**Product**
- A movable carton palletizer: a six-axis collaborative robot arm, with all its controls on one base.

**Who needs it, and why**
- Packers with several short lines still stack cartons by hand. They want one machine that follows the work, without a fence or foundations.

**Work and duty**
- Cartons from 300 x 300 mm, at least 150 mm high, up to 10 kg.
- Payload 12 kg at the tool flange, gripper included. Reach 1300 mm.
- Fill an 1100 x 1100 mm pallet, 150 mm high, to 1600 mm above the floor. Its near edge stands 120 mm in front of the base.
- Four cartons a minute, two shifts a day.
- Place cartons within 5 mm. Work again within 30 minutes of a move.

**Size and mass**
- Base, cabinet and controls within 1350 x 1200 mm of floor.
- Passes a 2400 mm doorway when made ready to move.
- At most 600 kg.

**Must fit**
- Pallet truck: forks 85 mm high when lowered, 685 mm across.
- The line's pallet guide: four M8 rods, 200 mm apart, 125 mm above the floor.
- Tool face ISO 9409-1-50-4-M6.
- Single-phase 200 V, at most 3000 W; air at 6 bar.
- The line's laser scanner and conveyor signals.

**Surroundings and safety**
- Indoors, 5 to 40 °C, with carton dust and people close by.
- Category 1 stop to IEC 60204-1. Neither arm nor carton may fall when the mains fail.

**Volume and maker**
- 50 a year.
- The maker is a machine builder with machining, sheet metal, welding and assembly. It buys from foundries, forges, moulders, extruders, printing bureaus, spring makers, platers, electronics assemblers and the usual bearing and drive dealers.

**Design reasoning**

Positions below are measured forward from the lift screw. The base ends at 490 mm, so the load begins at 610 mm.

**Reaching the far corner of a full pallet**

1. **Work out the hard carton.** A 300 mm carton in the far corner has its centre 1560 mm forward and 400 mm aside. The cups hang 267 mm below the wrist axis, so that axis must work from 567 mm (first layer) to 1867 mm (top of the stack), a range of 1300 mm.

2. **Lift the arm.** On a fixed pedestal hard against the load, the two links (636 + 558 mm) cover about 1280 mm of height at that corner. That is too little, and the arm would be straight at both ends and pass through cartons already stacked. A lift with a 1200 mm stroke carries the shoulder from 596 to 1796 mm, so the arm can work from above each layer.

3. **Add a 200 mm slide.** Drawn in, the arm's axis is at 355 mm and the corner is 1270 mm away, nearly full stretch. Slid out, it is 1082 mm away and the elbow stays bent. At the top of the lift the slide plate's underside is at 1606 mm, only 6 mm above the finished load, so sag and carton heights have to be measured before it may pass over. The slide's cable chain hangs lower, and its bend reaches 637 mm with the slide fully out, so beside a full front row the slide must stay within 140 mm. A longer fixed cantilever would do the same, but it couldn't descend beside the stack.

4. **Put the cabinet behind the column.** The front feet are at 400 mm. With the slide out and the arm stretched forward, payload and arm tip the machine with about 340 N m. The cabinet alone resists with 100 kg x 9.81 x 0.89 m = 870 N m. A separate cabinet would be a second thing to move, with loose cables each time.

**Carrying a long arm without sag**

5. **Column and cantilever.** Two 100 x 50 x 4 steel tubes, a web and a 250 mm square post form the column. The cantilever is a 12 mm deck on two deep ribs. Stress is only about 11 MPa behind the slide's rear blocks (325 N m / 30,500 mm³), so stiffness sets the sizes. Rail seats are milled after welding, because welding pulls them out of line.

6. **Lift drive.** About 110 kg moves, or 1080 N.
   - A 2.39 N m motor, a 4:1 gearhead and a 20 mm lead give 2π x 2.39 x 4 / 0.020 = 3000 N before losses, rated at 2500 N.
   - At 3000 rpm the speed is 250 mm/s.
   - The 2.5 N m motor brake holds about 3100 N.
   - A belt is lighter, but if it breaks the motor brake holds nothing.
   - Two size 25 rails with four blocks guide the carriage.

7. **Slide drive.** A 0.32 N m motor on a 5 mm lead gives 400 N before losses, rated at 350 N, also at 250 mm/s. Accelerating some 55 kg at 1 m/s² takes 55 N.

**Six joints from three sizes**

8. **Torques.** At full reach the payload asks 12 x 9.81 x 1.3 = 153 N m of J2; the links bring this to an estimated 270 N m. If the gripper came on top of the 12 kg it would be about 290 N m, over the rating, so the gripper must count as payload.

| Joint | Static need | Rated / peak |
|---|---|---|
| J1 | none from gravity | 281 / 459 N m |
| J2 | about 270 N m | 281 / 459 N m |
| J3 | 78 N m payload, tool down, plus links | 140 / 204 N m |
| J4 to J6 | 12.5 N m payload at J4, tool down, plus the wrist's own weight | 36 / 54 N m |

   J2 at 120°/s needs 270 x 2.09 = 565 W at the joint. At a gear efficiency of about 70% that is 810 W, and its motor gives 800 W, so at full reach J2 must turn slower. Hollow strain wave gears with crossed roller bearings are short and let the wires through the middle. Planetary stages of the same ratio would make the joints longer.

9. **Brakes.** A sprung pin catches a four-tooth ratchet on the motor shaft. The shaft turns at most 90° before a tooth meets the pin, which is 0.74° at J2 (121:1). A friction seat slips at 400 N m, above the 270 N m load and below the gear's 459 N m peak. A rigid catch would pass the whole shock to the gear.

10. **Housings and links.** Housings, arm base, elbow and upper arm are sand cast in A356: hollow, branched shapes at 50 to 150 a year don't justify die-casting tools. The forearm is 80 x 5 drawn 6061 tube. At the three large seams, eight radial M5 screws clamp by friction: 8 x 7 kN x 0.15 x 0.063 m = 529 N m, against the 459 N m peak. Twist and tipping together are to be tested.

**Taking hold, moving house and stopping**

11. **Gripper.** Four 40 mm cups at 60 kPa pull about 300 N, against 98 N of carton. The aluminium frame with its fittings weighs about 1.6 kg. The ejector's valve is open without current, so vacuum stays on while air lasts. A compressor that stops with the mains ends that, so the base needs an air receiver behind a non-return valve, to hold the carton until someone has taken it off. Its volume has to be worked out from the time that takes, and it costs room and mass: a 1 mm ejector nozzle blows about 60 l of free air a minute, which is 30 l of receiver between 6 and 4 bar. A wrist camera finds a marker at the conveyor after a move.

12. **Truck and floor.** Fork plates leave 96 mm of height. The levelling feet leave 710 mm between them. Slotted floor angles follow the feet's height.

13. **Cables.** Two energy chains of 75 mm bend radius serve lift and slide. Loose PTFE wires and a twisted pair run through the joints, held on both sides of each. The air hose runs outside the arm, because in the 11 mm wrist bores a 6 mm hose would leave the wires little room to twist.

14. **Stops.** All motors ramp down and the brakes fall in. After 0.6 s a safety relay cuts torque and power. The lift's limit switches trip 17 mm before the buffers; stopping takes about 13 mm.

**Making**
- Laser-cut plate and sawn tube: base, column and cantilever, welded; the last two are then machined on their seats.
- Laser-cut and bent sheet: cabinet, controller and covers. The controller's ends are punched for their louvres.
- Turning and milling: flanges, shafts, bearing plates, drive mounts and slide plate.
- Nylon powder printing: caps, trim rings, camera shell and hose clamps; no mould is needed.
- Compression moulding: NBR output seals, to fit the joints' narrow gaps.
- Bought: gears, motors, bearings, rails, screws, encoders, chains, switchgear, computer, cups, camera and filter mats.

**Assembly and service**
1. Weld the base, column and cantilever, machine the seats of the last two, and paint all three. Bolt down the column.
2. Fit rails, lift screw, saddle plate, head and motor, then cantilever, slide and chains.
3. Build and shim each joint on the bench.
4. Add joints and links from the base outward, threading each harness before closing its seam.
5. Fit gripper, cabinet and controller. Wire, test stops and brakes, then close caps, hood and door.
6. For service, a joint's cap comes off with three screws. The arm's cable unplugs at both ends. The cabinet's filter mat comes out with the vent's grille, and the controller's two are reached under its hood.

**Check against the brief**
- **Payload and reach:** reach met, 636 + 558 + 106 = 1300 mm with the tool down. Carton and gripper make 11.6 of 12 kg. The torque isn't shown: J2 has only 4% in hand on an estimate, so the links' weights must be summed for J2, J3 and the wrist, and links lightened or gears enlarged if they exceed the ratings. J2's heating is to be tested.
- **Pallet to 1600 mm:** reach met at the far corner; collision-free paths to be tested.
- **Four a minute:** two full lift strokes take about 10 s and gripping about 2 s, within 15 s if the arm swings while the lift runs; cycle and two-shift life to be tested.
- **5 mm placing, 30-minute restart:** to be tested.
- **Floor:** met, 1198 x 1058 mm over latches and guide pads; the receiver must stay inside 1350 x 1200 mm.
- **Doorway:** met, 2097 mm standing, or about 2200 mm raised 100 mm, with lift lowered and arm folded.
- **Mass:** the parts add up to about 490 kg. Under 600 kg, to be weighed with the receiver.
- **Forks:** met, with 11 mm above and 12 mm each side, while the feet hold the base tubes 100 mm off the floor; they must not be set lower.
- **Pallet guide and tool face:** met, with four M8 threads 200 mm apart at 125 mm, and four M6 on a 50 mm circle round a 31.5 mm recess.
- **Supply:** steady output is about 2050 W (arm 1056, lift 750, slide 100, controls 139). The arm's supply can give 42 A for a second, about 2000 W, which brings the sum to 3000 W before losses and over the limit with them, so the controller must still be programmed to stagger hard moves; input peaks to be tested. Air at 6 bar: met, by an 8 mm hose and a filter regulator.
- **Scanner and conveyor:** met, with a socket each.
- **Category 1 stop and mains failure:** stop and arm brakes provided, but the carton stays up only while air lasts, so its hold is missed until a receiver that outlasts the wait is fitted; slip torque and carton holding to be tested.
- **40 °C and dust:** the joints are sealed. Open slots would let carton dust into controller and cabinet, so 6 mm foam mats lie behind the louvres and the vent's grille, and slit foam plugs close the cabinet's two cable entries. The mats slow the air: if they halve it, the controller runs 14 to 20 K above the hall instead of 7 to 10, which is up to 60 °C. Its supply and computer must be rated for that, or the fan made stronger. The cabinet has no fan of its own and sheds its heat through its sheet: about 200 W (controls 90, drives 45, braking resistor 65) / (3.4 m² x 5.5 W/m²K) = 11 K. Both are to be tested at 40 °C, with clean and with clogged mats.

Known weak spots: the air hose winds round the wrist if J5 and J6 both near their ends, so the controller has yet to be taught to refuse every move that takes both there, because a torn hose drops the carton; the angles are to be found on the first arm. Joint limits exist only in software. Contact forces on people are still to be measured. The lift's 2500 N can crush, so the scanner must bring lift, slide and arm to rest before anyone is within reach. Its field must be set to 2.5 m beyond all that they and the carton can reach: 1.6 m/s of walking x 0.8 s (0.6 s to the relay's cut, 0.2 s for scanner, relay and brakes) + 1.2 m for an outstretched arm. That takes floor where people work close by, so the buyer has to be asked whether the line can spare it, and the stopping times are still to be measured.

**Falling cartons**

The model below still lacks the receiver. It must be in before release.

design.py (build123d, millimetres) builds the pieces and their assembly, and ends with product, the parts list, where each made piece names the folder of its shop programs. Its other words: bodies: what moves as one, the first standing still; joins: how the copies of a body hold; joints: a tree, each at 0 in the pose drawn; stops: copies that meet at the end of a range; couples: gears, screws, belts and cables; springs: their two ends; order: each copy with the way it comes from, and how far; show: about six seconds of the product at work; yearly: how many are made in a year; spec: the ratings, loads, sizes and flows of such a product; drives: what moves each axis; tools: tool points with their payload; harnesses: wires and cables with their ends, holds and runs, cut to length; tolerances: datums, sizes and fits that matter, by piece. Part 1 of 6:

FILE: design.py
"""Movable carton palletizer: a six-axis collaborative arm (12 kg, 1300 mm) on a slide and a lift, with cabinet and controller on one base."""
from collections import defaultdict
from dataclasses import dataclass, replace
from functools import cache, partial
from math import cos, pi, radians, sin

from build123d import *


# ---------------------------------------------------------------- sizes: base and cabinet
BASE_BACK, BASE_FRONT, BASE_HALF, BASE_TOP = -680, 490, 480, 150
BASE_TUBE, BASE_WALL = 50, 5
BASE_LENGTH, BASE_MID, BASE_UNDER = BASE_FRONT - BASE_BACK, (BASE_FRONT + BASE_BACK) / 2, BASE_TOP - BASE_TUBE
CROSS_X, CROSS_LENGTH = (-375, 60), 2 * (BASE_HALF - BASE_TUBE)
RUNNER_Y, RUNNER_LENGTH = 150, BASE_FRONT - CROSS_X[1] - 1.5 * BASE_TUBE
FORK_PLATE, FORK_Y = (860, 170, 4), 270  # 96 clear under them for a pallet truck's forks, 85 high and 685 across
FOOT_PAD, FOOT_INSET = (110, 110, 16), 90
ANCHOR_FOOT, ANCHOR_WIDE, ANCHOR_T, ANCHOR_X = 49, 70, 5, 510
ANCHOR_BOLTS, ANCHOR_SLOT = 36, 20  # the slots follow the levelling feet
GUIDE_PAD, GUIDE_PAD_PITCH = (40, 40, 8), 200  # for the rods of the line's pallet guide
PAD_WIDE, PAD_T, PAD_LENGTHS = 40, 16, (380, 780)
PAD_BOLTS = ((-160, 160), (-360, -180, 180, 360))
STAND_PLATE, LEG, LEG_WALL, PLINTH = (350, 130, 6), 40, 4, 50
APRON_HIGH, APRON_T = 100, 3
CABINET_X, CABINET_DEEP, CABINET_WIDE, CABINET_HIGH, CABINET_Z = -332, 316, 800, 1400, 437
CABINET_T, CABINET_LIP, ROOF_T, DOOR_DEEP, DOOR_GAP = 2, 25, 3, 28, 4
CABINET_MID, CABINET_FRONT, CABINET_TOP = CABINET_X - CABINET_DEEP / 2, CABINET_X - CABINET_DEEP, CABINET_Z + CABINET_HIGH
LEG_LENGTH = CABINET_Z - PLINTH - BASE_TOP - STAND_PLATE[2]
EYE_PITCH = (244, 720)  # the eyes lift the cabinet alone
ROOF_LIP, ROOF_SEAM = (760, 30), 1.5
HINGE_OUT, DOOR_SWING, LATCH_INSET, LATCH_CAM = 5.5, 180, 50, (36, 22, 4)
LATCH_GRIP, DOOR_GASKET = DOOR_DEEP + DOOR_GAP + CABINET_T, (10, 6)  # the gasket: wide, high
DOOR_LIP, GASKET_INSET = 20, 7  # the gasket's seat: return lips at the door's sides, and ledges welded in above and below
MAINS_GLAND, MAINS_D = (-420, 330), 8.5
SIDE_PANEL_X, SWITCH_Z, RESET_Z, SCANNER_Z, CONVEYOR_Z = -480, 1500, 1230, 760, 640  # main switch, reset button and the sockets for scanner and conveyor, in the far wall
SWITCH, SWITCH_PLATE, SWITCH_BOLTS = (48, 64, 56), (66, 4), 52
VENT_X, VENT_Z, VENT_FRAME, VENT_GRILLE, VENT_OPENING = -533, 1644, (192, 176, 3), (150, 146, 2), (118, 128)
VENT_SLOT, VENT_PITCH, VENT_COUNT = (31, 3), (40, 6), (3, 21)
BACKPLATE, BACKPLATE_Z, BATTEN = (700, 1100, 2), 1200, (16, 25)
DIN_LENGTH, DIN_Z = 600, (1560, 1300)  # top-hat rail EN 60715, 35 x 7.5
DRIVE_Z, RESISTOR_Y = 950, -50
ENTRY_Y, ENTRY_D = (-200, 200), 60  # cable entries in the floor
STICK, STICK_X, STICK_Z, STICK_WALL, STICK_BACK = (54, 140, 24), -463, 1426, 2, 6
STOP_RISE, KEYPAD_DROP = 43, 22
MAGNET, MAGNET_PITCH, MAGNET_PROUD = (22, 6), 70, 3
HOOK_X, HOOK_Z = -375, 1577
CORD_D, CORD_Z, CORD_BOSS, CORD_GLAND = 4.5, 14, (15, 4), (10, 7, 12, 30)  # the boss: across, thick; the gland: thread, its length, across flats, length with its sleeve

# ---------------------------------------------------------------- sizes: controller and shelf
BOX_X, BOX_Y, BOX_Z = -209, -185, 1145
BOX_DEEP, BOX_WIDE, BOX_HIGH, BOX_LEGS, BOX_T, BOX_FLANGE = 202, 430, 424, 92, 1.5, 36
LOUVRE, LOUVRE_PITCH, LOUVRES, LOUVRE_X, LOUVRE_Z = (98, 12, 5), 20, 13, 16, 133
SCREEN_SCREWS = ((-82, 103), (82, 103), (82, 205), (82, 305), (-82, 406), (82, 406))
SCREEN, SCREEN_Z, SCREEN_SLOT, SCREEN_PITCH, SCREEN_COUNT = (176, 314, 2), 255, (4, 82), (8, 88), (13, 3)  # behind the louvres
MAT_T, LOUVRE_MAT, VENT_MAT = 6, (116, 274), (117, 127)  # filter mats: behind the louvre screens, and in the cabinet's vent
BOX_ARCH, BOX_ARCH_Z = (150, 62, 16), 45
DISPLAY, DISPLAY_Y, DISPLAY_Z = (78, 46), -112, 333
HANDLE_SPAN, HANDLE_FOOT, HANDLE_REACH, HANDLE_LEAN, HANDLE_D, HANDLE_BEND, HANDLE_Y = 96, 13, 25, 45, 7, 11, 165
BOX_FRONT, BOX_FRONT_Z, DISPLAY_RECESS, FINGER_SLOT, FINGER_SLOT_Y = (420, 298), 251, (108, 76), (12, 60), -182
BOX_BACK = (422, 308, 15)
FAN, FAN_BORE, FAN_HUB, FAN_BOLTS, FAN_Y, FAN_Z = (80, 25), 76, 34, 71.5, -255, 1420  # a standard 80 mm fan on the controller's back wall
FAN_GUARD_T, FAN_GUARD_RINGS, FAN_BLADES = 1.5, (62, 48), 7
BOX_GLAND, BOX_SOCKET = (10, -160), (0, 165)  # the mains gland and the arm's socket in the controller's floor
ARM_SOCKET = (20, 12, 25, 14)  # M23 receptacles: fixing thread, its length, across flats, length outside
PORT_PANEL = (42, 178)  # the computer's sockets, which look down through the floor between the legs
HAND_PORT, SAFETY_PORT, NETWORK_PORT = (11, -72), (-10, -30), (-10, 10)
FREE_PORTS = {"RJ45 for a PC": ((-10, 38), (8.3, 11.9)), "USB-A for a keyboard": ((11, 10), (5.1, 12.5)), "USB-A for a mouse": ((11, 38), (5.1, 12.5)), "HDMI for a screen": ((0, 68), (4.6, 14))}
SHELF_T, SHELF_ARM, SHELF_ARM_X, SHELF_FLANGE = 6, (30, 70, 5), (-249, -160), (190, 90, 8)
DUCT, DUCT_X, DUCT_Z = (40, 40, 420), -303, 427
BRACE, BRACE_Z = (75, 6, 60), (480, 790)
REGULATOR_X, REGULATOR_Z = -175, 545

# ---------------------------------------------------------------- sizes: lift
FOOT_T = 16
SKIM, GRIND, BORE_STOCK = 1, 0.5, 4  # depth of the seats that are milled after welding; stock on ground faces and in bores
FOOT_TOP = BASE_TOP + PAD_T + FOOT_T
POST, POST_WALL, POST_CAP = 250, 6, 6
POST_X, POST_TOP = CABINET_X + POST / 2, BOX_Z - SHELF_T - POST_CAP
COLUMN_BACK, COLUMN_HALF, COLUMN_TUBE, COLUMN_WEB_T = CABINET_X + POST, 137, (100, 50, 4), 6
COLUMN_FRONT, WEB_X = COLUMN_BACK + COLUMN_TUBE[0], COLUMN_BACK + 10
HEAD, HEAD_X, HEAD_Z = (180, 278, 15), 5, 1712
HEAD_TOP, COLUMN_LENGTH = HEAD_Z + HEAD[2], HEAD_Z - HEAD[2] - FOOT_TOP
COLUMN_MID = FOOT_TOP + COLUMN_LENGTH / 2
GUSSET, GUSSET_T, GUSSET_X = (240, 108, 280), 8, (-72, -30)
RAIL_SEAT, RAIL_SEAT_LENGTH, RAIL_SHOULDER, RAIL_Y = (30, 8), 1488, 3, 110
SIDE_COVER, SIDE_COVER_X, COVER_T, COVER_PITCH = 78, 23, 1.5, 370
FRONT_COVER_X, FRONT_COVER_LIP, COVER_BLOCK, COVER_BLOCK_Y, COVER_BLOCK_SCREWS = 94, 11, (10, 20, 45), 105, 30
COVER_STRIP = (250, 18, 3)
STAND, STAND_WALL, STAND_TOP_T, STAND_BOLTS = (128, 138, 108), 16, 12, 108
GEARHEAD_Z, GEARHEAD_LENGTH, MOTOR_SQUARE, MOTOR_PILOT, MOTOR_PCD, TOTAL_HEIGHT = HEAD_TOP + STAND[2] + STAND_TOP_T, 100, 80, 70, 90, 2097
LIFT_SCREW_D, LIFT_LEAD, LIFT_JOURNAL, GEARHEAD_RATIO = 25, 20, 20, 4
LIFT_UNIT_PILOT, LIFT_UNIT_PCD, LIFT_UNIT_SEAT = 57, 70, 96  # support units FK20 and FF20
LIFT_SCREW_SPAN = HEAD_TOP - FOOT_TOP + SKIM
LIFT_NUT_D, LIFT_NUT_PCD, NUT_BLOCK = 47, 60, (108, 84, 50)
LIFT_NUT_BORE = LIFT_NUT_D + 1  # the nut finds the screw's axis before its flange is tightened
BUFFER, BUFFER_Y, BUFFER_STROKE = (30, 30), 30, 12  # with the buffers squeezed that far, no steel meets and the blocks are still on their rails
OVERRUN = 20  # from each end of the working stroke of 1200 to its buffer; the lift needs 13 to stop
SENSOR, SENSOR_GAP, SENSOR_Y, SENSOR_SLOT = (12, 40), 2, 64, 12
SENSOR_RISE = BUFFER[1] + OVERRUN - 3  # the limit switches are set in their slots to see the saddle plate 3 past the working stroke
SENSOR_BRACKET, SENSOR_BRACKET_X, SENSOR_SOCKET_Z = (34, 66, 24, 3), 45, 1490  # foot, high, wide, thick
CARRIAGE, CARRIAGE_Z, SADDLE_T, SPACER, FACE_T = (336, 290), 1298, 14, (30, 25), 16
SPACER_LAND, SPACER_SCREWS = (28, 2), 105  # the carriage plate's lands are milled after welding
LIFT_BLOCK_PITCH, SADDLE_WAIST = 160, (284, 230)  # inside the column the saddle plate is cut back to this width and height
SADDLE_Z = CARRIAGE_Z - 20  # the middle of that waist

# ---------------------------------------------------------------- sizes: slide
DECK_TOP, DECK_TIP, DECK_HALF, DECK_T = 1285, 557, 145, 12
RIB_T, RIB_TIP, RIB_HEEL, CHEEK_Y, CHEEK_LONG = 12, 27, 58, 110, 52  # the cheeks end a finger's room (ISO 13854) short of the slide plate
RISER, SLIDE_RAIL_Y = (30, 22), 100
SKIRT_HIGH, SKIRT_Z = 60, 1272
TABLE_BACK, TABLE_FRONT, TABLE_HALF, TABLE_T = -150, 116, 150, 25
TABLE_GRIP = 20  # its screws go 5 into the blocks' M5 x 6 threads
TONGUE_TIP, TONGUE_HALF, TONGUE_T = 206, 133, 15
SLIDE_BLOCK_X, SLIDE_STROKE = (-123, -45), 200
SLIDE_SCREW_D, SLIDE_LEAD, SLIDE_AXIS = 12, 5, 22
SLIDE_MOTOR_X, SLIDE_FIXED_X, SLIDE_NUT_X, SLIDE_END_X = 204, 256, 286, 531
SLIDE_MOUNT, SLIDE_NUT_BLOCK = (80, 44, 12), (50, 48, 30)
SLIDE_MOTOR, MOTOR_WINDOW = (40, 102), 48  # with its brake it reaches through the carriage plate
DRIVE_SEAT_WIDE, DRIVE_SEAT_Z = 84, DECK_TOP - SKIM
FIXTURE_HOLE, FIXTURE_PITCH = 6.6, 124  # by these column and cantilever are held for milling
COUPLINGS = {"Lift coupling": (56, 60, 17, 19, "ISO4762 M6x20"), "Slide coupling": (24, 28, 8, 8, "ISO4762 M3x8")}  # outside, length, bores, screw
AIR_ELBOW, ARM_CABLE_D = (46, 20, 20), 10
CHAIN, CHAIN_ROOM, CHAIN_R, CHAIN_PITCH, CHAIN_SPARE = (54, 35), (38, 25), 75, 46, 20  # energy chains: wide and high, outside and inside
CHAIN_END, CHAIN_COMB, CHAIN_Y, CHAIN_EDGE, CHAIN_SHEET = 40, 22, 204, 234, 3
LIFT_CHAIN_Z, SLIDE_CHAIN_X = 1365, 335  # their moving ends
CHAIN_GUIDE, CHAIN_BRACKET, CHAIN_TRAY, CHAIN_PLATE = (50, 680), (40, 150), (90, 170), (60, 104)

# ---------------------------------------------------------------- sizes: arm and gripper
ARM_X = 355
SHOULDER_HIGH, UPPER_ARM, FOREARM, WRIST_SIDE, WRIST, TOOL = 165.2, 636.1, 557.9, 156.3, 106, 113.15
UPPER_SIDE, FORE_SIDE = 178, WRIST_SIDE - WRIST
POSE = {"J1": -34.5, "J2": 15.5, "J3": 143, "J4": -68.5, "J5": 90, "J6": 34.5}  # from the arm standing straight up
LIMIT = {"J1": 270, "J2": 180, "J3": 166, "J4": 180, "J5": 180, "J6": 270}
ARM_BASE_D, ARM_BASE_PCD, ARM_BASE_FOOT, ARM_BASE_NOTCH, ARM_INLET_Z = 203, 180, 14, 24, 38
ARM_BASE_ROOM = (136, 118)
UPPER_D, UPPER_WALL, FLARE, FORE_D, FORE_WALL, ELBOW_REACH, BAND = 108, 5, 90, 80, 5, 70, 6
RIM_SLOPE, CAP_SLOPE, CAP_WALL = 24, 17, 2.5
CAP_GAP, CAP_GASKET, TRIM_SKIRT, PRINT_PLAY = 1.5, (3, 2), 5, 0.3
LEAD_IN, FIT, SEAM_FIT, PRESS = 0.5, 0.04, 0.12, 0.04
SHOULDER_FIT = 0.02  # of the three large seams: so close that their screws draw the thick socket tight onto its spigot
PLATE_PRESS = 0.04  # the bearing plate is tapped into its seat, so that no play shifts the wave generator
SEAL_LIP, SHAFT_SEAL_ROOM = (2.2, 2), 1  # the output seal's lip: reach and rise; the room under the motor shaft's end
SHIM = 0.3  # chosen from 0 to 0.6 on the bench: for the brake's slip torque, and for the 0.4 air gaps of both encoders
BOARD_PIN, BOARD_PIN_DEEP, BOARD_SHIM, RING_PILOT = (3, 26), 5.5, (6, 3.1), 0.7
WIRE_WAY, BOARD_T, BOARD_POST, POST_ANGLES, PLATE_ANGLES = 14, 1.6, 18, (60, 180, 300), (90, 210, 330)
BRAKE_ANGLE, BRAKE_STROKE, BRAKE_WIDE, BRAKE_HIGH, RATCHET_T, RATCHET_TEETH, WAVE_HIGH = 150, 3.5, 14, 26, 2, 4, 2.5
WAVE_SQUEEZE = 0.8  # from the wave spring's free height, so the shims make up for a friction of 0.15 to 0.32
COLLAR_HIGH, COLLAR_HUB, COLLAR_PITCH, COLLAR_RELIEF = 6.6, 1.6, 0.75, (1.5, 0.55)
SPLINE_PILOT, TUBE_FLANGE_T, TUBE_SCREW_RIM = (3, 2), 2.5, 3.5
BUS_PINS, WRIST_RAIL, BUS_PAIR_D = ("+48V", "+48V", "CANH", "GND", "GND", "CANL"), "+48V_WRIST", 1.5
HEAD_ANGLE = 205  # the encoders' read heads
END_LENGTH, END_FLOOR, END_ROOM, LIGHT_RING, END_PILOT = 39, 5, 75, (89, 64, 7), 20
TOOL_BOARD_D, TOOL_POST, TOOL_POST_R, LAMP_R, LAMPS = 72, 6, 27, 33.5, 6
FLANGE_D, FLANGE_PCD, FLANGE_RECESS, FLANGE_PIN = 63, 50, 31.5, 6  # ISO 9409-1-50-4-M6
CAMERA, CAMERA_X, CAMERA_TOP, CAMERA_WALL, CAMERA_NECK_Z = (50, 62, 96), 76, 5, 2.5, -23
CAMERA_PAD, CAMERA_PAD_Z = (12, 24, 1), 72
SQUEEZE = 0.4  # of rubber seals and bands on their seats
TIE_MOUNT_HIGH = 5
HOSE_D, HOSE_STANDOFF, CLAMP_WIDE, CLAMP_FOOT, STRAP = 14, 24, 22, (4, 20), (1.6, 7.6)
GRIP_PILOT = FLANGE_RECESS - 0.1  # loose enough for pilot and pin to enter together
GRIP_PLATE, GRIP_PLATE_X, GRIP_BAR = (90, 110, 12), -4, (20, 15)
CROSS_BAR, CROSS_BAR_X, CUP_BAR, CUP_PITCH = 170, (-38, 22), 250, (164, 150)
STEM_LENGTH, CUP_D, CUP_HIGH = 86, 40, 26
CUP_NECK, CUP_SPIGOT, CUP_SCREW_HEAD = 6, 5.2, (15, 2)  # the hollow screw squeezes the cup's neck until it seats on the spigot


@dataclass(frozen=True)
class Guide:
    """A profile rail with its blocks, to catalogue sizes; the lift's rails show only every second hole"""
    length: float
    pitch: float
    count: int
    rail: tuple  # wide, high, metal under the screw's head
    block: tuple  # long, wide, top over the rail's seat
    bolts: tuple  # along, across


LIFT_GUIDE = Guide(1520, 120, 13, (23, 22, 13), (84, 48, 40), (35, 35))  # size 25
SLIDE_GUIDE = Guide(380, 60, 7, (20, 17.5, 9), (77, 44, 30), (36, 32))  # size 20
SADDLE_X = COLUMN_FRONT + RAIL_SEAT[1] + LIFT_GUIDE.block[2]
SPACER_X = SADDLE_X + SADDLE_T + SPACER[0] / 2
FACE_X = SADDLE_X + SADDLE_T + SPACER[0] - SPACER_LAND[1] + FACE_T
DECK_LENGTH = DECK_TIP - FACE_X
SKIRT_LENGTH = DECK_LENGTH - 12
TABLE_Z = DECK_TOP + RISER[1] + SLIDE_GUIDE.block[2]
LIFT_RANGE = [FOOT_TOP + BUFFER[1] - SADDLE_Z + SADDLE_WAIST[1] / 2, HEAD_Z - BUFFER[1] - SADDLE_Z - SADDLE_WAIST[1] / 2]


@dataclass(frozen=True)
class Seam:
    """A spigot in a socket, held by a ring of radial countersunk screws."""
    outer: float
    bore: float
    depth: float
    back: float  # from the socket's face to the screws
    screw: str
    count: int
    fit: float = SEAM_FIT

    spigot = property(lambda seam: seam.bore - seam.fit)


BASE_SEAM = Seam(148, 126, 12.5, 6.5, "M5x20", 8, SHOULDER_FIT)
LARGE_SEAM = Seam(140, 126, 12.5, 6.5, "M5x16", 8, SHOULDER_FIT)
MEDIUM_SEAM = Seam(102, 90, 12.5, 6.5, "M5x12", 8)
ELBOW_SEAM = Seam(116, 104, 12.5, 6.5, "M5x16", 6)
SMALL_SEAM = Seam(86, 78, 10, 5.5, "M4x10", 6)
FORE_SEAM = replace(SMALL_SEAM, screw="M4x8")
FORE_ROOT_SEAM = replace(FORE_SEAM, depth=20, back=7, count=8)  # it carries J3's whole torque, and is bonded as well as screwed


@dataclass(frozen=True)
class Module:
    """One size of joint. z is its axis, with the output below and the cap above; the side branch leaves along x at z = 0."""
    name: str
    radius: float
    nose: float  # to the face of the next link
    gap: float  # between housing and next link, closed by the seal
    top: float
    branch: float
    side: Seam
    output: Seam
    rim: float  # where the slanting rim crosses the axis
    eave: float  # the same for the cap's edge
    # the inside
    flange_t: float
    spigot_wall: float
    gear_size: int
    ratio: int
    gear: tuple  # outside, length, outer ring with the flexspline's brim, circular spline's outside, its length, teeth across
    circles: tuple  # bolt circles of outer ring and circular spline
    screws: tuple  # for these two
    web: float
    stator: tuple  # outside, bore, stack, end winding
    bearing: tuple  # name, bore, outside, width
    tube: tuple  # outside, bore
    shaft_bore: float
    shaft_seal: tuple  # bore, outside, width
    tracks: tuple  # radii of the output and the motor encoder
    pin_r: float
    board: tuple  # outside, hole, radius of the posts
    board_pins: tuple  # the angles of its two dowels
    drive: str  # the board's name
    cap_post: float
    brake_force: float  # of the wave spring on the ratchet, with the middle shim and a dry friction of 0.2
    slip: float  # the torque at the joint to which the brake is shimmed
    torque: tuple  # rated, peak
    amps: tuple  # of the motor, for these
    lead: str  # the motor's wire
    speed: float

    mouth = property(lambda j: j.gap - j.nose)
    room = property(lambda j: j.radius - 4)
    pilot = property(lambda j: j.radius - 5)
    gear_z = property(lambda j: j.flange_t - j.nose)
    gear_seat = property(lambda j: j.gear_z + j.gear[1])
    floor = property(lambda j: j.gear_seat + j.web)
    front_z = property(lambda j: j.floor - 1 - j.bearing[3])
    hub_r = property(lambda j: j.bearing[2] / 2 + 4)
    hub_z = property(lambda j: j.front_z - 2)
    lip_r = property(lambda j: j.bearing[2] / 2 - 2)
    stator_z = property(lambda j: j.floor + 1 + j.stator[3])
    deck = property(lambda j: j.stator_z + j.stator[2] + 0.5)
    rear_z = property(lambda j: j.deck + j.stator[3] + 0.5)
    plate_top = property(lambda j: j.rear_z + j.bearing[3] - 3)
    ratchet_z = property(lambda j: j.plate_top + 6)
    journal_top = property(lambda j: j.ratchet_z - 0.5)
    shaft_top = property(lambda j: j.ratchet_z + COLLAR_HIGH)
    shaft_thread = property(lambda j: j.bearing[1] - 2)
    ring_z = property(lambda j: j.shaft_top + 0.5)
    ring_bore = property(lambda j: j.tube[0] - 1)
    tube_circle = property(lambda j: j.shaft_seal[1] + 2 * TUBE_SCREW_RIM)
    tube_flange = property(lambda j: j.tube_circle + 2 * TUBE_SCREW_RIM)
    wave_spring = property(lambda j: (j.bearing[1] + 12, j.bearing[1] + 2))
    motor_ring = property(lambda j: (2 * j.tracks[1] + 4, 2 * j.tracks[1] - 4))
    ring_shim = property(lambda j: (j.ring_bore + 4, j.ring_bore + 0.1))
    board_z = property(lambda j: j.plate_top + BOARD_POST + SHIM)
    cap_seat = property(lambda j: j.board_z + BOARD_T + j.cap_post)


LARGE = Module("Large", radius=74.5, nose=90, gap=6, top=92, branch=88, side=LARGE_SEAM, output=LARGE_SEAM, rim=46, eave=62.5,
               flange_t=8, spigot_wall=8.5, gear_size=32, ratio=120, gear=(142, 44, 25, 110, 16, 82), circles=(132, 100), screws=("M5x35", "M5x35"), web=5,
               stator=(115, 74, 32, 6), bearing=("6907", 35, 55, 10), tube=(27, 23), shaft_bore=29, shaft_seal=(32, 42, 4), tracks=(17, 23.5), pin_r=36, board=(104, 29, 47),
               board_pins=(20, 195), drive="Arm drive board", cap_post=45, brake_force=390, slip=400, torque=(281, 459), amps=(17, 28), lead="AWG14 PTFE flex", speed=120)
MEDIUM = Module("Medium", radius=60, nose=70, gap=5, top=70, branch=88, side=MEDIUM_SEAM, output=ELBOW_SEAM, rim=32, eave=45.5,
                flange_t=6, spigot_wall=9, gear_size=25, ratio=100, gear=(110, 37, 22, 85, 12, 64), circles=(102, 77), screws=("M4x30", "M4x25"), web=4,
                stator=(85, 54, 20, 4.5), bearing=("6806", 30, 42, 7), tube=(22, 18), shaft_bore=24, shaft_seal=(28, 35, 4), tracks=(17, 23.5), pin_r=36, board=(104, 29, 47),
                board_pins=(20, 195), drive="Elbow drive board", cap_post=30, brake_force=250, slip=180, torque=(140, 204), amps=(12.6, 19), lead="AWG16 silicone", speed=180)
SMALL = Module("Small", radius=45, nose=52, gap=4, top=59, branch=54, side=SMALL_SEAM, output=SMALL_SEAM, rim=28, eave=38.5,
               flange_t=5, spigot_wall=6, gear_size=17, ratio=100, gear=(80, 32.5, 19, 60, 9, 44), circles=(74, 54), screws=("M3x25", "M3x20"), web=3,
               stator=(60, 38, 13, 3), bearing=("6804", 20, 32, 7), tube=(14, 11), shaft_bore=15, shaft_seal=(18, 24, 3), tracks=(10, 15), pin_r=22.5, board=(78, 15, 35),
               board_pins=(341, 195), drive="Wrist drive board", cap_post=20, brake_force=85, slip=45, torque=(36, 54), amps=(3, 4.5), lead="AWG22 silicone", speed=180)
MODULES = (LARGE, MEDIUM, SMALL)
GEAR_SCREWS = (12, 16)  # in the outer ring and in the circular spline
ARM_BASE_HIGH = SHOULDER_HIGH - LARGE.nose
UPPER_LENGTH = UPPER_ARM - LARGE.branch - MEDIUM.branch
ELBOW_RISE = UPPER_SIDE - FORE_SIDE - MEDIUM.nose
FORE_LENGTH = FOREARM - ELBOW_REACH - SMALL.branch
FLANGE_LENGTH = TOOL - SMALL.nose - END_LENGTH

# ---------------------------------------------------------------- standard sizes
PITCH = {2.5: 0.45, 3: 0.5, 4: 0.7, 5: 0.8, 6: 1, 8: 1.25, 10: 1.5, 12: 1.75, 16: 2}
CLEARANCE = {2.5: 2.9, 3: 3.4, 4: 4.5, 5: 5.5, 6: 6.6, 8: 9, 10: 11, 12: 13.5}
HEADS = {"ISO4762": {3: (5.5, 3, 2.5), 4: (7, 4, 3), 5: (8.5, 5, 4), 6: (10, 6, 5), 8: (13, 8, 6), 10: (16, 10, 8), 12: (18, 12, 10)},  # across, high, key
         "ISO7380": {3: (5.7, 1.65, 2), 4: (7.6, 2.2, 2.5), 5: (9.5, 2.75, 3), 6: (10.5, 3.3, 4)},
         "ISO10642": {4: (8.96, 2.48, 2.5), 5: (11.2, 3.1, 3)}}
SCREW_KINDS = {"ISO4762": "Cap screw", "ISO7380": "Button screw", "ISO10642": "Countersunk screw"}
NUTS = {3: (5.5, 2.4), 4: (7, 3.2), 8: (13, 6.8), 12: (18, 10.8), 16: (24, 14.8)}  # across flats, high
RIVET_NUTS = {4: (6, 10, 5), 5: (7, 12, 6), 8: (11, 18, 10)}  # across, long, thread
WASHER, DOWEL = (16, 8.4, 1.6), (6, 20)  # ISO 7089 M8, ISO 2338
DRILL_POINT = 0.3  # of the diameter, at 118 degrees
RIGHT, LEFT, FAR, NEAR, UP, DOWN = (1, 0, 0), (-1, 0, 0), (0, 1, 0), (0, -1, 0), (0, 0, 1), (0, 0, -1)
CUT, ON_PLANE = Mode.SUBTRACT, (Align.CENTER, Align.CENTER, Align.MIN)


# ---------------------------------------------------------------- places, holes and fastenings
# Screws of lift, slide, arm and gripper go in with medium thread lock; those of the strain wave gears are class 12.9.
@dataclass(frozen=True)
class Drilling:
    """A hole in a piece's own coordinates; depth is that of the full diameter."""
    at: tuple
    along: tuple
    d: float
    depth: float
    tap: float = 0
    tap_depth: float = 0
    pitch: float = 0
    countersink: float = 0
    counterbore: tuple = ()
    ream: bool = False


AT, HOLES, BODY, PLACE, SCREWS, JOINS = defaultdict(list), defaultdict(list), {}, {}, {}, []
FITTINGS = defaultdict(list)  # the rivet nuts, studs and saddles that a copy carries


def spot(at, z=UP, x=None):
    """A place whose z axis points the given way."""
    return Location(Plane(at, x or (FAR if abs(Vector(z).X) > 0.99 else Vector(RIGHT) - Vector(z) * Vector(z).X), z))


def point(frame, *xyz):
    return [round(v, 4) + 0.0 for v in (frame * Pos(*xyz)).position]


def way(frame, direction=UP):
    return [round(v, 7) + 0.0 for v in (frame * Pos(*direction)).position - frame.position]


def polar(r, angle):
    return r * cos(radians(angle)), r * sin(radians(angle))


def row(count, pitch):
    return [(k - (count - 1) / 2) * pitch for k in range(count)]


def spaced(count):
    return [(k + 0.5) * 360 / count for k in range(count)]


def circle(frame, across, angles):
    return [frame * Pos(*polar(across / 2, a)) for a in angles]


def grid(frame, dx, dy, nx=2, ny=2):
    return [frame * Pos(x, y) for x in row(nx, dx) for y in row(ny, dy)]


def radial(frame, r, angle, z):
    return frame * Rot(0, 0, angle) * spot((r, 0, z), RIGHT)


def places(name, body, spots):
    """Enters copies of a piece, and gives their names."""
    copies = []
    for at in spots:
        AT[name].append(at)
        copies.append(f"{name}-{len(AT[name])}")
        BODY[copies[-1]], PLACE[copies[-1]] = body, at
    return copies


def place(name, body, at):
    return places(name, body, [at])[0]


def hole(copy, mouth, d, depth, **more):
    """Enters a hole that runs down the z axis of its mouth."""
    own = PLACE[copy].inverse() * mouth
    new, known = Drilling(tuple(point(own, 0, 0, 0)), tuple(way(own, DOWN)), d, depth, **more), HOLES[copy.rsplit("-", 1)[0]]
    if all((Vector(new.at) - Vector(old.at)).length > 0.01 for old in known):
        known.append(new)


def tapped(copy, mouth, m, engaged, pitch=None):
    pitch = pitch or PITCH[m]
    hole(copy, mouth, round(m - pitch + 0.001, 1), round(engaged + 4 * pitch, 1), tap=m, tap_depth=round(engaged + 2 * pitch, 1), pitch=pitch)


def screw_sizes(size):
    kind, thread = size.split()
    return kind, *map(int, thread[1:].split("x"))


def fasten(size, seats, grip, through, into=None, sunk=0, wall=0):
    """Enters screws with their clearance holes in `through` and their threads in `into`, which run right through a `wall`."""
    kind, m, length = screw_sizes(size)
    name, head = f"{SCREW_KINDS[kind]} M{m}x{length}", HEADS[kind][m][0]
    SCREWS[name] = size
    recess = {"countersink": round(head + 2 * sunk, 2)} if kind == "ISO10642" else {"counterbore": (round(head + 1.1), sunk)} if sunk else {}
    for seat in seats:
        for copy in through:
            hole(copy, seat * Pos(0, 0, sunk), CLEARANCE[m], grip + sunk + 0.5, **recess)
        if into:
            tapped(into, seat * Pos(0, 0, -grip), m, wall or length - grip)
    return places(name, BODY[into or through[0]], seats)


def rivet_nut(m, mouth, sheet, wall):
    """A blind rivet nut with a flush head; it is drawn without the bulge that it is set with"""
    nut = place(f"Rivet nut M{m}", BODY[sheet], mouth)
    hole(sheet, mouth, RIVET_NUTS[m][0], wall + 0.5)
    join("crimp", nut, sheet)
    FITTINGS[sheet].append(nut)


def fasten_to_sheet(size, seats, grip, through, sheet, wall):
    """Enters screws that go into rivet nuts, where a wall is too thin for a thread."""
    for seat in seats:
        rivet_nut(screw_sizes(size)[1], seat * Pos(0, 0, -grip), sheet, wall)
    return fasten(size, seats, grip, through)


def nuts(m, screws, grip):
    return places(f"Nut M{m}", BODY[screws[0]], [PLACE[s] * spot((0, 0, -grip), DOWN) for s in screws])


def inserts(screws, grip, plastic):
    """Heat-set inserts M3 x 4 for screws that go into a plastic piece."""
    copies = places("Threaded insert", BODY[plastic], [PLACE[s] * Pos(0, 0, -grip) for s in screws])
    for copy in copies:
        hole(plastic, PLACE[copy], 4, 7)
    join("press", copies, plastic)
    return copies


def dowel(at, tight, over, t):
    """A pin across a joint face: pressed into `tight` under the face, it locates the plate `over` it, which is t thick."""
    pin = place("Dowel pin", BODY[tight], at * Pos(0, 0, -DOWEL[1] / 2))
    hole(tight, at, DOWEL[0], DOWEL[1] / 2 + 2, ream=True)
    hole(over, at * Pos(0, 0, t) if way(at)[2] > 0 else at * Rot(180, 0, 0), DOWEL[0], t + 2, ream=True)
    join("press", pin, tight)
    return pin


def panel_socket(at, sheet, t):
    """An M12 socket through a wall, and the steps that fit it."""
    unit, nut = place("Panel socket", "frame", at), place("Panel socket nut", "frame", at * spot((0, 0, -t), DOWN))
    hole(sheet, at, 16.5, t + 0.5)
    return [put(unit, way(at), 20), put(nut, way(at, DOWN))]


def join(how, copies, other):
    JOINS.extend([copy, other, how] for copy in ([copies] if isinstance(copies, str) else copies))


def put(copies, direction=None, travel=60, **more):
    """A step of the order of assembly."""
    step = {"put": [copies] if isinstance(copies, str) else list(copies), **more}
    return {**step, "from": list(direction), "travel": travel} if direction else step


def group(name, steps, direction, travel):
    return [{"group": name, "steps": steps}, put("@" + name, direction, travel)]


def with_fittings(steps):
    """The steps, each followed by the fittings of what it puts."""
    full = []
    for step in steps:
        full.append({**step, "steps": with_fittings(step["steps"])} if "group" in step else step)
        sides = defaultdict(list)
        for fitting in (f for copy in step.get("put", ()) for f in FITTINGS[copy]):
            sides[tuple(way(PLACE[fitting]))].append(fitting)
        full += [put(copies, side, 22) for side, copies in sides.items()]
    return full


def both_sides(pair, travel=60):
    return [put(pair[0], NEAR, travel), put(pair[1], FAR, travel)]


SIDES = ((-1, NEAR), (1, FAR))


def lay_out_base():
    """The welded base with the cabinet's stand, and its feet."""
    z, inset = BASE_TOP - BASE_TUBE / 2, BASE_TUBE / 2
    sides = places("Base side", "frame", [Pos(BASE_MID, s * (BASE_HALF - inset), z) * Rot(0, 0, 90 + 90 * s) for s, _ in SIDES])
    ends = places("Base end", "frame", [Pos(BASE_BACK + inset, 0, z) * Rot(0, 0, -90), Pos(BASE_FRONT - inset, 0, z) * Rot(0, 0, 90)])
    crosses = places("Base cross member", "frame", [Pos(x, 0, z) * Rot(0, 0, 90) for x in CROSS_X])
    runners = places("Base runner", "frame", [Pos(CROSS_X[1] + inset + RUNNER_LENGTH / 2, s * RUNNER_Y, z) for s, _ in SIDES])
    forks = places("Fork plate", "frame", [Pos(BASE_FRONT - 20 - FORK_PLATE[0] / 2, s * FORK_Y, BASE_UNDER - FORK_PLATE[2]) for s, _ in SIDES])
    corners = [Pos(BASE_MID + sx * (BASE_LENGTH / 2 - FOOT_INSET), sy * (BASE_HALF - FOOT_INSET), BASE_UNDER - FOOT_PAD[2]) * Rot(0, 0, turn)
               for sx, sy, turn in ((-1, -1, 180), (1, -1, 270), (1, 1, 0), (-1, 1, 90))]
    foot_pads = places("Foot pad", "frame", corners)
    tapped(foot_pads[0], corners[0] * Pos(0, 0, FOOT_PAD[2]), 16, FOOT_PAD[2])
    feet = places("Levelling foot", "frame", corners)
    locks = places("Nut M16", "frame", [at * Rot(180, 0, 0) for at in corners])
    pads = [place(name, "frame", Pos(x, 0, BASE_TOP + PAD_T / 2) * Rot(0, 0, 90)) for name, x in zip(("Rear pad", "Front pad"), CROSS_X)]
    plates = places("Stand plate", "frame", [Pos(CABINET_MID - 5, s * (BASE_HALF - 10 - STAND_PLATE[1] / 2), BASE_TOP) for s, _ in SIDES])
    leg_x, leg_y, plinth_z = (CABINET_DEEP - LEG) / 2, (CABINET_WIDE - LEG) / 2, CABINET_Z - PLINTH / 2
    legs = places("Stand leg", "frame", [Pos(CABINET_MID + sx * leg_x, sy * leg_y, CABINET_Z - PLINTH - LEG_LENGTH / 2) * Rot(0, 90, 0) for sy in (-1, 1) for sx in (-1, 1)])
    longs = places("Plinth rail", "frame", [Pos(CABINET_MID + s * leg_x, 0, plinth_z) * Rot(0, 0, 90) for s in (-1, 1)])
    shorts = places("Plinth end", "frame", [Pos(CABINET_MID, s * leg_y, plinth_z) for s, _ in SIDES])
    aprons = places("Stand apron", "frame", [spot((CABINET_MID, s * CABINET_WIDE / 2, CABINET_Z - PLINTH), out, (-s, 0, 0)) for s, out in SIDES])
    plugs = [places("Tube plug", "frame", [spot((CABINET_MID + x, s * CABINET_WIDE / 2, plinth_z), out) for x in (-leg_x, leg_x)]) for s, out in SIDES]
    guide_pads = places("Guide pad", "frame", [spot((BASE_FRONT, y, z), RIGHT) for y in row(4, GUIDE_PAD_PITCH)])
    tapped(guide_pads[0], PLACE[guide_pads[0]] * Pos(0, 0, GUIDE_PAD[2]), 8, GUIDE_PAD[2])
    join("weld", guide_pads, ends[1])
    anchors, washers, anchor_screws = [[], []], [[], []], [[], []]
    for k, (s, out) in enumerate(SIDES):
        join("weld", ends + crosses + foot_pads[2 * k:2 * k + 2] + [plates[k]], sides[k])
        join("weld", [crosses[1], ends[1]], runners[k])
        join("weld", crosses + [ends[1]], forks[k])
        join("weld", pads[k], crosses[k])
        join("weld", legs[2 * k:2 * k + 2], plates[k])
        join("weld", legs[2 * k:2 * k + 2], aprons[k])
        join("weld", legs[k::2] + shorts, longs[k])
        join("press", [pair[k] for pair in plugs], longs[k])
        for x in (BASE_MID - ANCHOR_X, BASE_MID + ANCHOR_X):
            anchors[k].append(place("Floor angle", "frame", spot((x, s * BASE_HALF, 0), (s, 0, 0), out)))
            seats = grid(spot((x, s * (BASE_HALF + ANCHOR_T), z), out), ANCHOR_BOLTS, 0, 2, 1)
            for washer in places("Washer M8", "frame", seats):
                washers[k].append(washer)
                anchor_screws[k] += fasten_to_sheet("ISO4762 M8x25", [PLACE[washer] * Pos(0, 0, WASHER[2])], WASHER[2] + ANCHOR_T, [washer], sides[k], BASE_WALL)
    return [put(sides[0]), put(crosses, FAR), put(runners, RIGHT), put(sides[1], FAR), put(ends[0], LEFT, 100), put(ends[1], RIGHT, 100), put(forks, DOWN, 30), put(foot_pads, DOWN, 30),
            put(pads, UP), put(plates, UP), put(legs, UP), put(longs, UP), put(shorts, UP), *both_sides(aprons), put(guide_pads, RIGHT), *both_sides(plugs),
            *[step for k in range(4) for step in group(f"foot {k + 1}", [put(feet[k]), put(locks[k], UP, 80)], DOWN, 70)], *both_sides(anchors), *both_sides(washers), *both_sides(anchor_screws)]


def cover_blocks(plate, z, out, t):
    """The two blocks that carry one end of the front cover, in front of the saddle plate's way; they are screwed on through a plate that is t thick."""
    blocks = places("Cover block", "frame", [spot((COVER_BLOCK_X, s * COVER_BLOCK_Y, z), out, Vector(out).cross(Vector(RIGHT))) * Pos(0, 0, COVER_BLOCK[1] / 2) for s, _ in SIDES])
    screws = [s for block in blocks for s in fasten("ISO4762 M5x25", grid(PLACE[block] * spot((0, 0, -COVER_BLOCK[1] / 2 - t), DOWN), COVER_BLOCK_SCREWS, 0, 2, 1), t, [plate], block, wall=11)]
    return [put(blocks, out), put(screws, -Vector(out))]


def lay_out_column():
    """The welded column, bolted to the base. Rail seats, caps and the lower bearing's seat are machined in one set-up after welding."""
    foot = place("Column foot", "frame", Pos(0, 0, FOOT_TOP - FOOT_T))
    post = place("Post", "frame", Pos(POST_X, 0, (FOOT_TOP + POST_TOP) / 2) * Rot(0, -90, 0))
    lid = place("Post cap", "frame", Pos(POST_X, 0, POST_TOP))
    web = place("Column web", "frame", spot((WEB_X, 0, COLUMN_MID), RIGHT, UP))
    tube_x, tube_y = COLUMN_BACK + COLUMN_TUBE[0] / 2, COLUMN_HALF - COLUMN_TUBE[1] / 2
    tubes = places("Column tube", "frame", [spot((tube_x, s * tube_y, COLUMN_MID), RIGHT, (0, 0, s)) for s, _ in SIDES])
    caps = places("Column cap", "frame", [Pos(tube_x, s * tube_y, HEAD_Z - HEAD[2]) for s, _ in SIDES])
    seats = places("Rail seat", "frame", [spot((COLUMN_FRONT, s * RAIL_Y, LIFT_RAIL_Z), RIGHT, (0, 0, -s)) for s, _ in SIDES])
    gussets = [places("Column gusset", "frame", [spot((x + GUSSET_T * (1 - s) / 2, s * COLUMN_HALF, FOOT_TOP), (s, 0, 0), out) for x in GUSSET_X]) for s, out in SIDES]
    join("weld", [post, web] + tubes + gussets[0] + gussets[1], foot)
    trough = place("Lift chain guide", "frame", Pos(SPACER_X - 2 * CHAIN_R - CHAIN[1] / 2 - CHAIN_SHEET, COLUMN_HALF, LIFT_CHAIN_Z + sum(LIFT_RANGE) / 2 - CHAIN_END - CHAIN_COMB + CHAIN_GUIDE[1] / 2))
    join("weld", trough, tubes[1])
    for mouth in grid(Pos(0, 0, FOOT_TOP), 110, FIXTURE_PITCH):
        hole(foot, mouth, FIXTURE_HOLE, FOOT_T + 0.5)
    join("weld", [lid] + tubes, post)
    for k in (0, 1):
        join("weld", [web, caps[k], seats[k]] + gussets[k], tubes[k])
    bolts = [bolt for x, ys, pad in zip(CROSS_X, PAD_BOLTS, ("Rear pad-1", "Front pad-1"))
             for bolt in fasten("ISO4762 M12x30", [Pos(x, y, FOOT_TOP) for y in ys], FOOT_T, [foot], pad, wall=PAD_T)]
    steps = [put(foot), put(tubes, UP), put(web, LEFT), put(seats, RIGHT), put(caps, UP), put(post, LEFT, 400), put(lid, UP), *both_sides(gussets, 300), put(trough, FAR)]
    steps += cover_blocks(foot, FOOT_TOP, UP, FOOT_T)
    return [*group("column", steps, RIGHT, 1000), put(bolts[:2], path=[[0, 0, 50], [-500, 0, 0]]), put(bolts[2:], UP)]


def guide(name, sizes, frames, body, bed, size, blocks_at, aside):
    """Rails screwed to their beds against a shoulder, each with two blocks on the moving body, which are pushed aside for the screws under them."""
    rails, blocks, screws = places(f"{name} rail", BODY[bed[0]], frames), [], []
    for rail, at, under in zip(rails, frames, bed):
        blocks.append(places(f"{name} rail block", body, [at * Pos(x, 0) for x in blocks_at]))
        seats = grid(at * Pos(0, 0, sizes.rail[2]), sizes.pitch, 0, sizes.count, 1)
        screws += fasten(size, seats, sizes.rail[2], [rail], under, sunk=sizes.rail[1] - sizes.rail[2], wall=RAIL_SEAT[1])
    out, moving = way(frames[0]), blocks[0] + blocks[1]
    hidden = [s for s in screws if any((PLACE[s].position - PLACE[b].position).length < 0.65 * sizes.block[0] for b in moving)]
    laid = [put([rail] + pair, path=[list(Vector(out) * 20), list((Vector(side) + UP) * 150)]) for rail, pair, (_, side) in zip(rails, blocks, SIDES)]
    return moving, [*laid, put([s for s in screws if s not in hidden], out), put(hidden, out, aside=dict.fromkeys(moving, aside))]


def clamp_screws(coupling):
    """The screws across the slits of a coupling's two hubs."""
    outer, length, bore, _, size = COUPLINGS[coupling.rsplit("-", 1)[0]]
    grip = round(outer / 6)
    seats = [PLACE[coupling] * spot(((outer + bore) / 4 - 0.5, grip, share * length), FAR) for share in (0.2, 0.8)]
    return put(fasten(size, seats, grip, [coupling], coupling, sunk=outer / 2), way(seats[0]), 100)


def limit_switch(plate, z, out):
    """A proximity switch on its bracket, which looks at the back of the saddle plate."""
    t = SENSOR_BRACKET[3]
    at = spot((SENSOR_BRACKET_X, SENSOR_Y, z), Vector(LEFT).cross(Vector(out)), LEFT)
    bracket, eye = place("Limit switch bracket", "frame", at), at * spot((0, SENSOR_RISE, 0), LEFT)
    screws = fasten("ISO7380 M4x10", grid(at * spot((21, t, 0), FAR), 13, 0, 2, 1), t, [bracket], plate)
    switch = place("Limit switch", "frame", eye * Pos(0, 0, SADDLE_X - SENSOR_GAP - SENSOR_BRACKET_X))
    locks = places("Limit switch nut", "frame", [eye, eye * spot((0, 0, -t), DOWN)])
    return [put(bracket, out), put(screws, out), put(switch, RIGHT), put(locks[0], RIGHT, 22), put(locks[1], LEFT, 25)]

def lay_out_lift():
    """Rails, ball screw, motor and covers of the lift."""
    frames = [spot((COLUMN_FRONT + RAIL_SEAT[1], s * RAIL_Y, LIFT_RAIL_Z), RIGHT, UP) for s, _ in SIDES]
    blocks, steps = guide("Lift", LIFT_GUIDE, frames, "carriage", ["Rail seat-1", "Rail seat-2"], "ISO4762 M6x20", [SADDLE_Z - LIFT_RAIL_Z + z for z in row(2, LIFT_BLOCK_PITCH)], [0, 0, 200])
    low, high = Pos(0, 0, FOOT_TOP - SKIM), Pos(0, 0, HEAD_TOP)
    steps += limit_switch("Column foot-1", FOOT_TOP, UP) + panel_socket(spot((WEB_X, SENSOR_Y, SENSOR_SOCKET_Z), LEFT), "Column web-1", COLUMN_WEB_T)
    lower = [place("Lift lower bearing housing", "frame", low), place("Lift lower bearing ring", "lift screw", low)]
    steps += [put(lower, UP), put(fasten("ISO4762 M6x20", circle(low * Pos(0, 0, 11), LIFT_UNIT_PCD, spaced(4)), 11, lower[:1], "Column foot-1", wall=FOOT_T), UP)]

    nut_at = Pos(0, 0, SADDLE_Z - NUT_BLOCK[2] / 2)
    screw, nut, block = place("Lift ball screw", "lift screw", low), place("Lift ball nut", "carriage", nut_at), place("Lift nut bracket", "carriage", nut_at)
    nut_screws = fasten("ISO4762 M6x25", circle(nut_at * spot((0, 0, -12), DOWN), LIFT_NUT_PCD, spaced(4)), 12, [nut], block)
    steps += group("lift screw", [put([screw, nut]), put(block, UP, 600), put(nut_screws, DOWN)], UP, 1600)

    saddle = place("Saddle plate", "carriage", spot((SADDLE_X, 0, CARRIAGE_Z), RIGHT))
    screws = fasten("ISO4762 M8x30", grid(PLACE[saddle] * Pos(0, SADDLE_Z - CARRIAGE_Z, SADDLE_T), 60, 26), SADDLE_T, [saddle], block)
    for copy in blocks:
        screws += fasten("ISO4762 M6x20", grid(PLACE[copy] * Pos(0, 0, LIFT_GUIDE.block[2] + SADDLE_T), *LIFT_GUIDE.bolts), SADDLE_T, [saddle], copy)
    head, top = place("Head plate", "frame", Pos(0, 0, HEAD_Z)), place("Motor stand top", "frame", Pos(0, 0, GEARHEAD_Z - STAND_TOP_T))
    buffers = []
    for plate, z, out in (("Column foot-1", FOOT_TOP, UP), (head, HEAD_Z, DOWN)):
        buffers.append(places("Lift buffer", "frame", [spot((SADDLE_X + SADDLE_T / 2, s * BUFFER_Y, z), out) for s, _ in SIDES]))
        for copy in buffers[-1]:
            tapped(plate, PLACE[copy], 8, FOOT_T)
    steps += [put(buffers[0], UP), put(saddle, RIGHT), put(screws, RIGHT)]

    wall_x = (STAND[0] - STAND_WALL) / 2
    walls = places("Motor stand wall", "frame", [spot((s * wall_x - STAND_WALL / 2, 0, HEAD_TOP + STAND[2] / 2), RIGHT) for s in (-1, 1)])
    # dowels carry the bearing's axis from the head plate through the walls to the gearhead's pilot
    pins = [[dowel(spot((x, 0, z), out), wall, plate, t) for z, out, plate, t in ((HEAD_TOP, DOWN, head, HEAD[2]), (HEAD_TOP + STAND[2], UP, top, STAND_TOP_T))] for wall, x in zip(walls, (-wall_x, wall_x))]
    wall_screws = [s for wall, x in zip(walls, (-wall_x, wall_x)) for s in fasten("ISO4762 M8x30", grid(spot((x, 0, HEAD_Z), DOWN), 0, STAND_BOLTS, 1, 2), HEAD[2], [head], wall)]
    stand = [step for k, wall in enumerate(walls) for step in group(f"stand wall {k + 1}", [put(wall), put(pins[k][0], DOWN), put(pins[k][1], UP)], UP, 30)]
    steps += group("head", [put(head), *cover_blocks(head, HEAD_Z, DOWN, HEAD[2]), *stand, put(wall_screws, DOWN), *limit_switch(head, HEAD_Z, DOWN), put(buffers[1], DOWN)], UP, 150)
    steps += [put([s for cap in ("Column cap-1", "Column cap-2")
                   for s in fasten("ISO4762 M10x30", grid(PLACE[cap] * Pos(0, 0, 2 * HEAD[2]), 60, 0, 2, 1), HEAD[2], [head], cap, wall=HEAD[2])], UP)]
    upper = [place("Lift upper bearing housing", "frame", high), place("Lift upper bearing ring", "lift screw", high)]
    lock, coupling = place("Lift lock nut", "lift screw", high * Pos(0, 0, 24)), place("Lift coupling", "lift screw", high * Pos(0, 0, 42))
    steps += [put(upper, UP, 200), put(fasten("ISO4762 M6x35", circle(high * Pos(0, 0, 22), LIFT_UNIT_PCD, spaced(4)), 22, upper[:1], head, wall=HEAD[2]), UP, 150),
              put(lock, UP, 120), put(coupling, UP, 120), clamp_screws(coupling)]

    gear_at, motor_at = Pos(0, 0, GEARHEAD_Z), Pos(0, 0, GEARHEAD_Z + GEARHEAD_LENGTH)
    gearhead = [place("Gearhead case", "frame", gear_at), place("Gearhead output", "lift screw", gear_at), place("Gearhead input", "lift rotor", gear_at)]
    motor = [place("Lift motor", "frame", motor_at), place("Lift motor rotor", "lift rotor", motor_at)]
    join("clamp", [screw, gearhead[1]], coupling)
    join("press", motor[1], gearhead[2])  # a keyed push fit
    join("press", lower[1], screw)
    under = fasten("ISO4762 M6x20", circle(PLACE[top] * Rot(180, 0, 0), MOTOR_PCD, spaced(4)), STAND_TOP_T, [top], gearhead[0])
    steps += group("gearhead", [put(top), put(gearhead, UP), put(under, DOWN)], UP, 80)
    steps += [put([s for wall, x in zip(walls, (-wall_x, wall_x)) for s in fasten("ISO4762 M8x25", grid(gear_at * Pos(x, 0), 0, STAND_BOLTS, 1, 2), STAND_TOP_T, [top], wall)], UP),
              put(motor, UP), put(fasten("ISO4762 M6x20", circle(motor_at * Pos(0, 0, 10), MOTOR_PCD, spaced(4)), 10, motor[:1], gearhead[0], wall=14), UP, 170)]

    for (s, out), tube in zip(SIDES, ("Column tube-1", "Column tube-2")):
        pane = place("Motor stand cover", "frame", spot((0, s * STAND[1] / 2, HEAD_TOP + STAND[2] / 2), out))
        strip = place("Column side cover", "frame", spot((SIDE_COVER_X, s * COLUMN_HALF, COLUMN_MID), out))
        screws = fasten("ISO7380 M4x6", grid(PLACE[strip] * Pos(-SIDE_COVER_X, 0, COVER_T), 0, COVER_PITCH, 1, 5), COVER_T, [strip], tube, wall=COLUMN_TUBE[2])
        for wall, x in zip(walls, (-wall_x, wall_x)):
            screws += fasten("ISO7380 M4x8", grid(PLACE[pane] * Pos(x, 0, COVER_T), 0, 50, 1, 2), COVER_T, [pane], wall)
        steps += [put([pane, strip], out, 15), put(screws, out)]
    front = place("Column front cover", "frame", Pos(FRONT_COVER_X, 0, (FOOT_TOP + HEAD_Z) / 2))
    strips = places("Cover strip", "frame", [spot((FRONT_COVER_X, 0, PLACE[f"Cover block-{k}"].position.Z), RIGHT) for k in (1, 3)])
    screws = []
    for k in range(4):
        seat = PLACE[f"Cover block-{k + 1}"] * spot((0, -COVER_BLOCK[0] / 2 - COVER_T, 0), NEAR)
        hole(front, seat, CLEARANCE[5], COVER_T + 0.5)
        screws += fasten("ISO7380 M5x12", [seat * Pos(0, 0, COVER_STRIP[2])], COVER_STRIP[2] + COVER_T, [strips[k // 2]], f"Cover block-{k + 1}", wall=COVER_BLOCK[0])
    return steps + [put(front, RIGHT), put(strips, RIGHT), put(screws, RIGHT)]


def energy_chain(name, at, travel, fixed, moving):
    """A chain between two sheets. at is its moving end, with x toward the bend and z out of the loop; the fixed end lies at half the travel."""
    ends, steps = [], []
    for frame, sheet in ((at * Pos(sum(travel) / 2, 0, -2 * CHAIN_R) * Rot(180, 0, 0), fixed), (at, moving)):
        ends.append(place("Chain end", BODY[sheet], frame))
        seats = grid(frame * spot((-CHAIN_END / 2, 0, CHAIN_ROOM[1] / 2), DOWN), 0, 24, 1, 2)
        screws = fasten("ISO7380 M4x8", seats, (CHAIN[1] - CHAIN_ROOM[1]) / 2, ends[-1:], sheet, wall=CHAIN_SHEET)
        steps += [put(ends[-1], FAR, 80), put(screws, way(frame, DOWN), 40)]
    halves = [place(f"{name} energy chain {half} half", BODY[sheet], at) for half, sheet in (("fixed", fixed), ("moving", moving))]
    return steps + [put(halves, FAR, 80)]
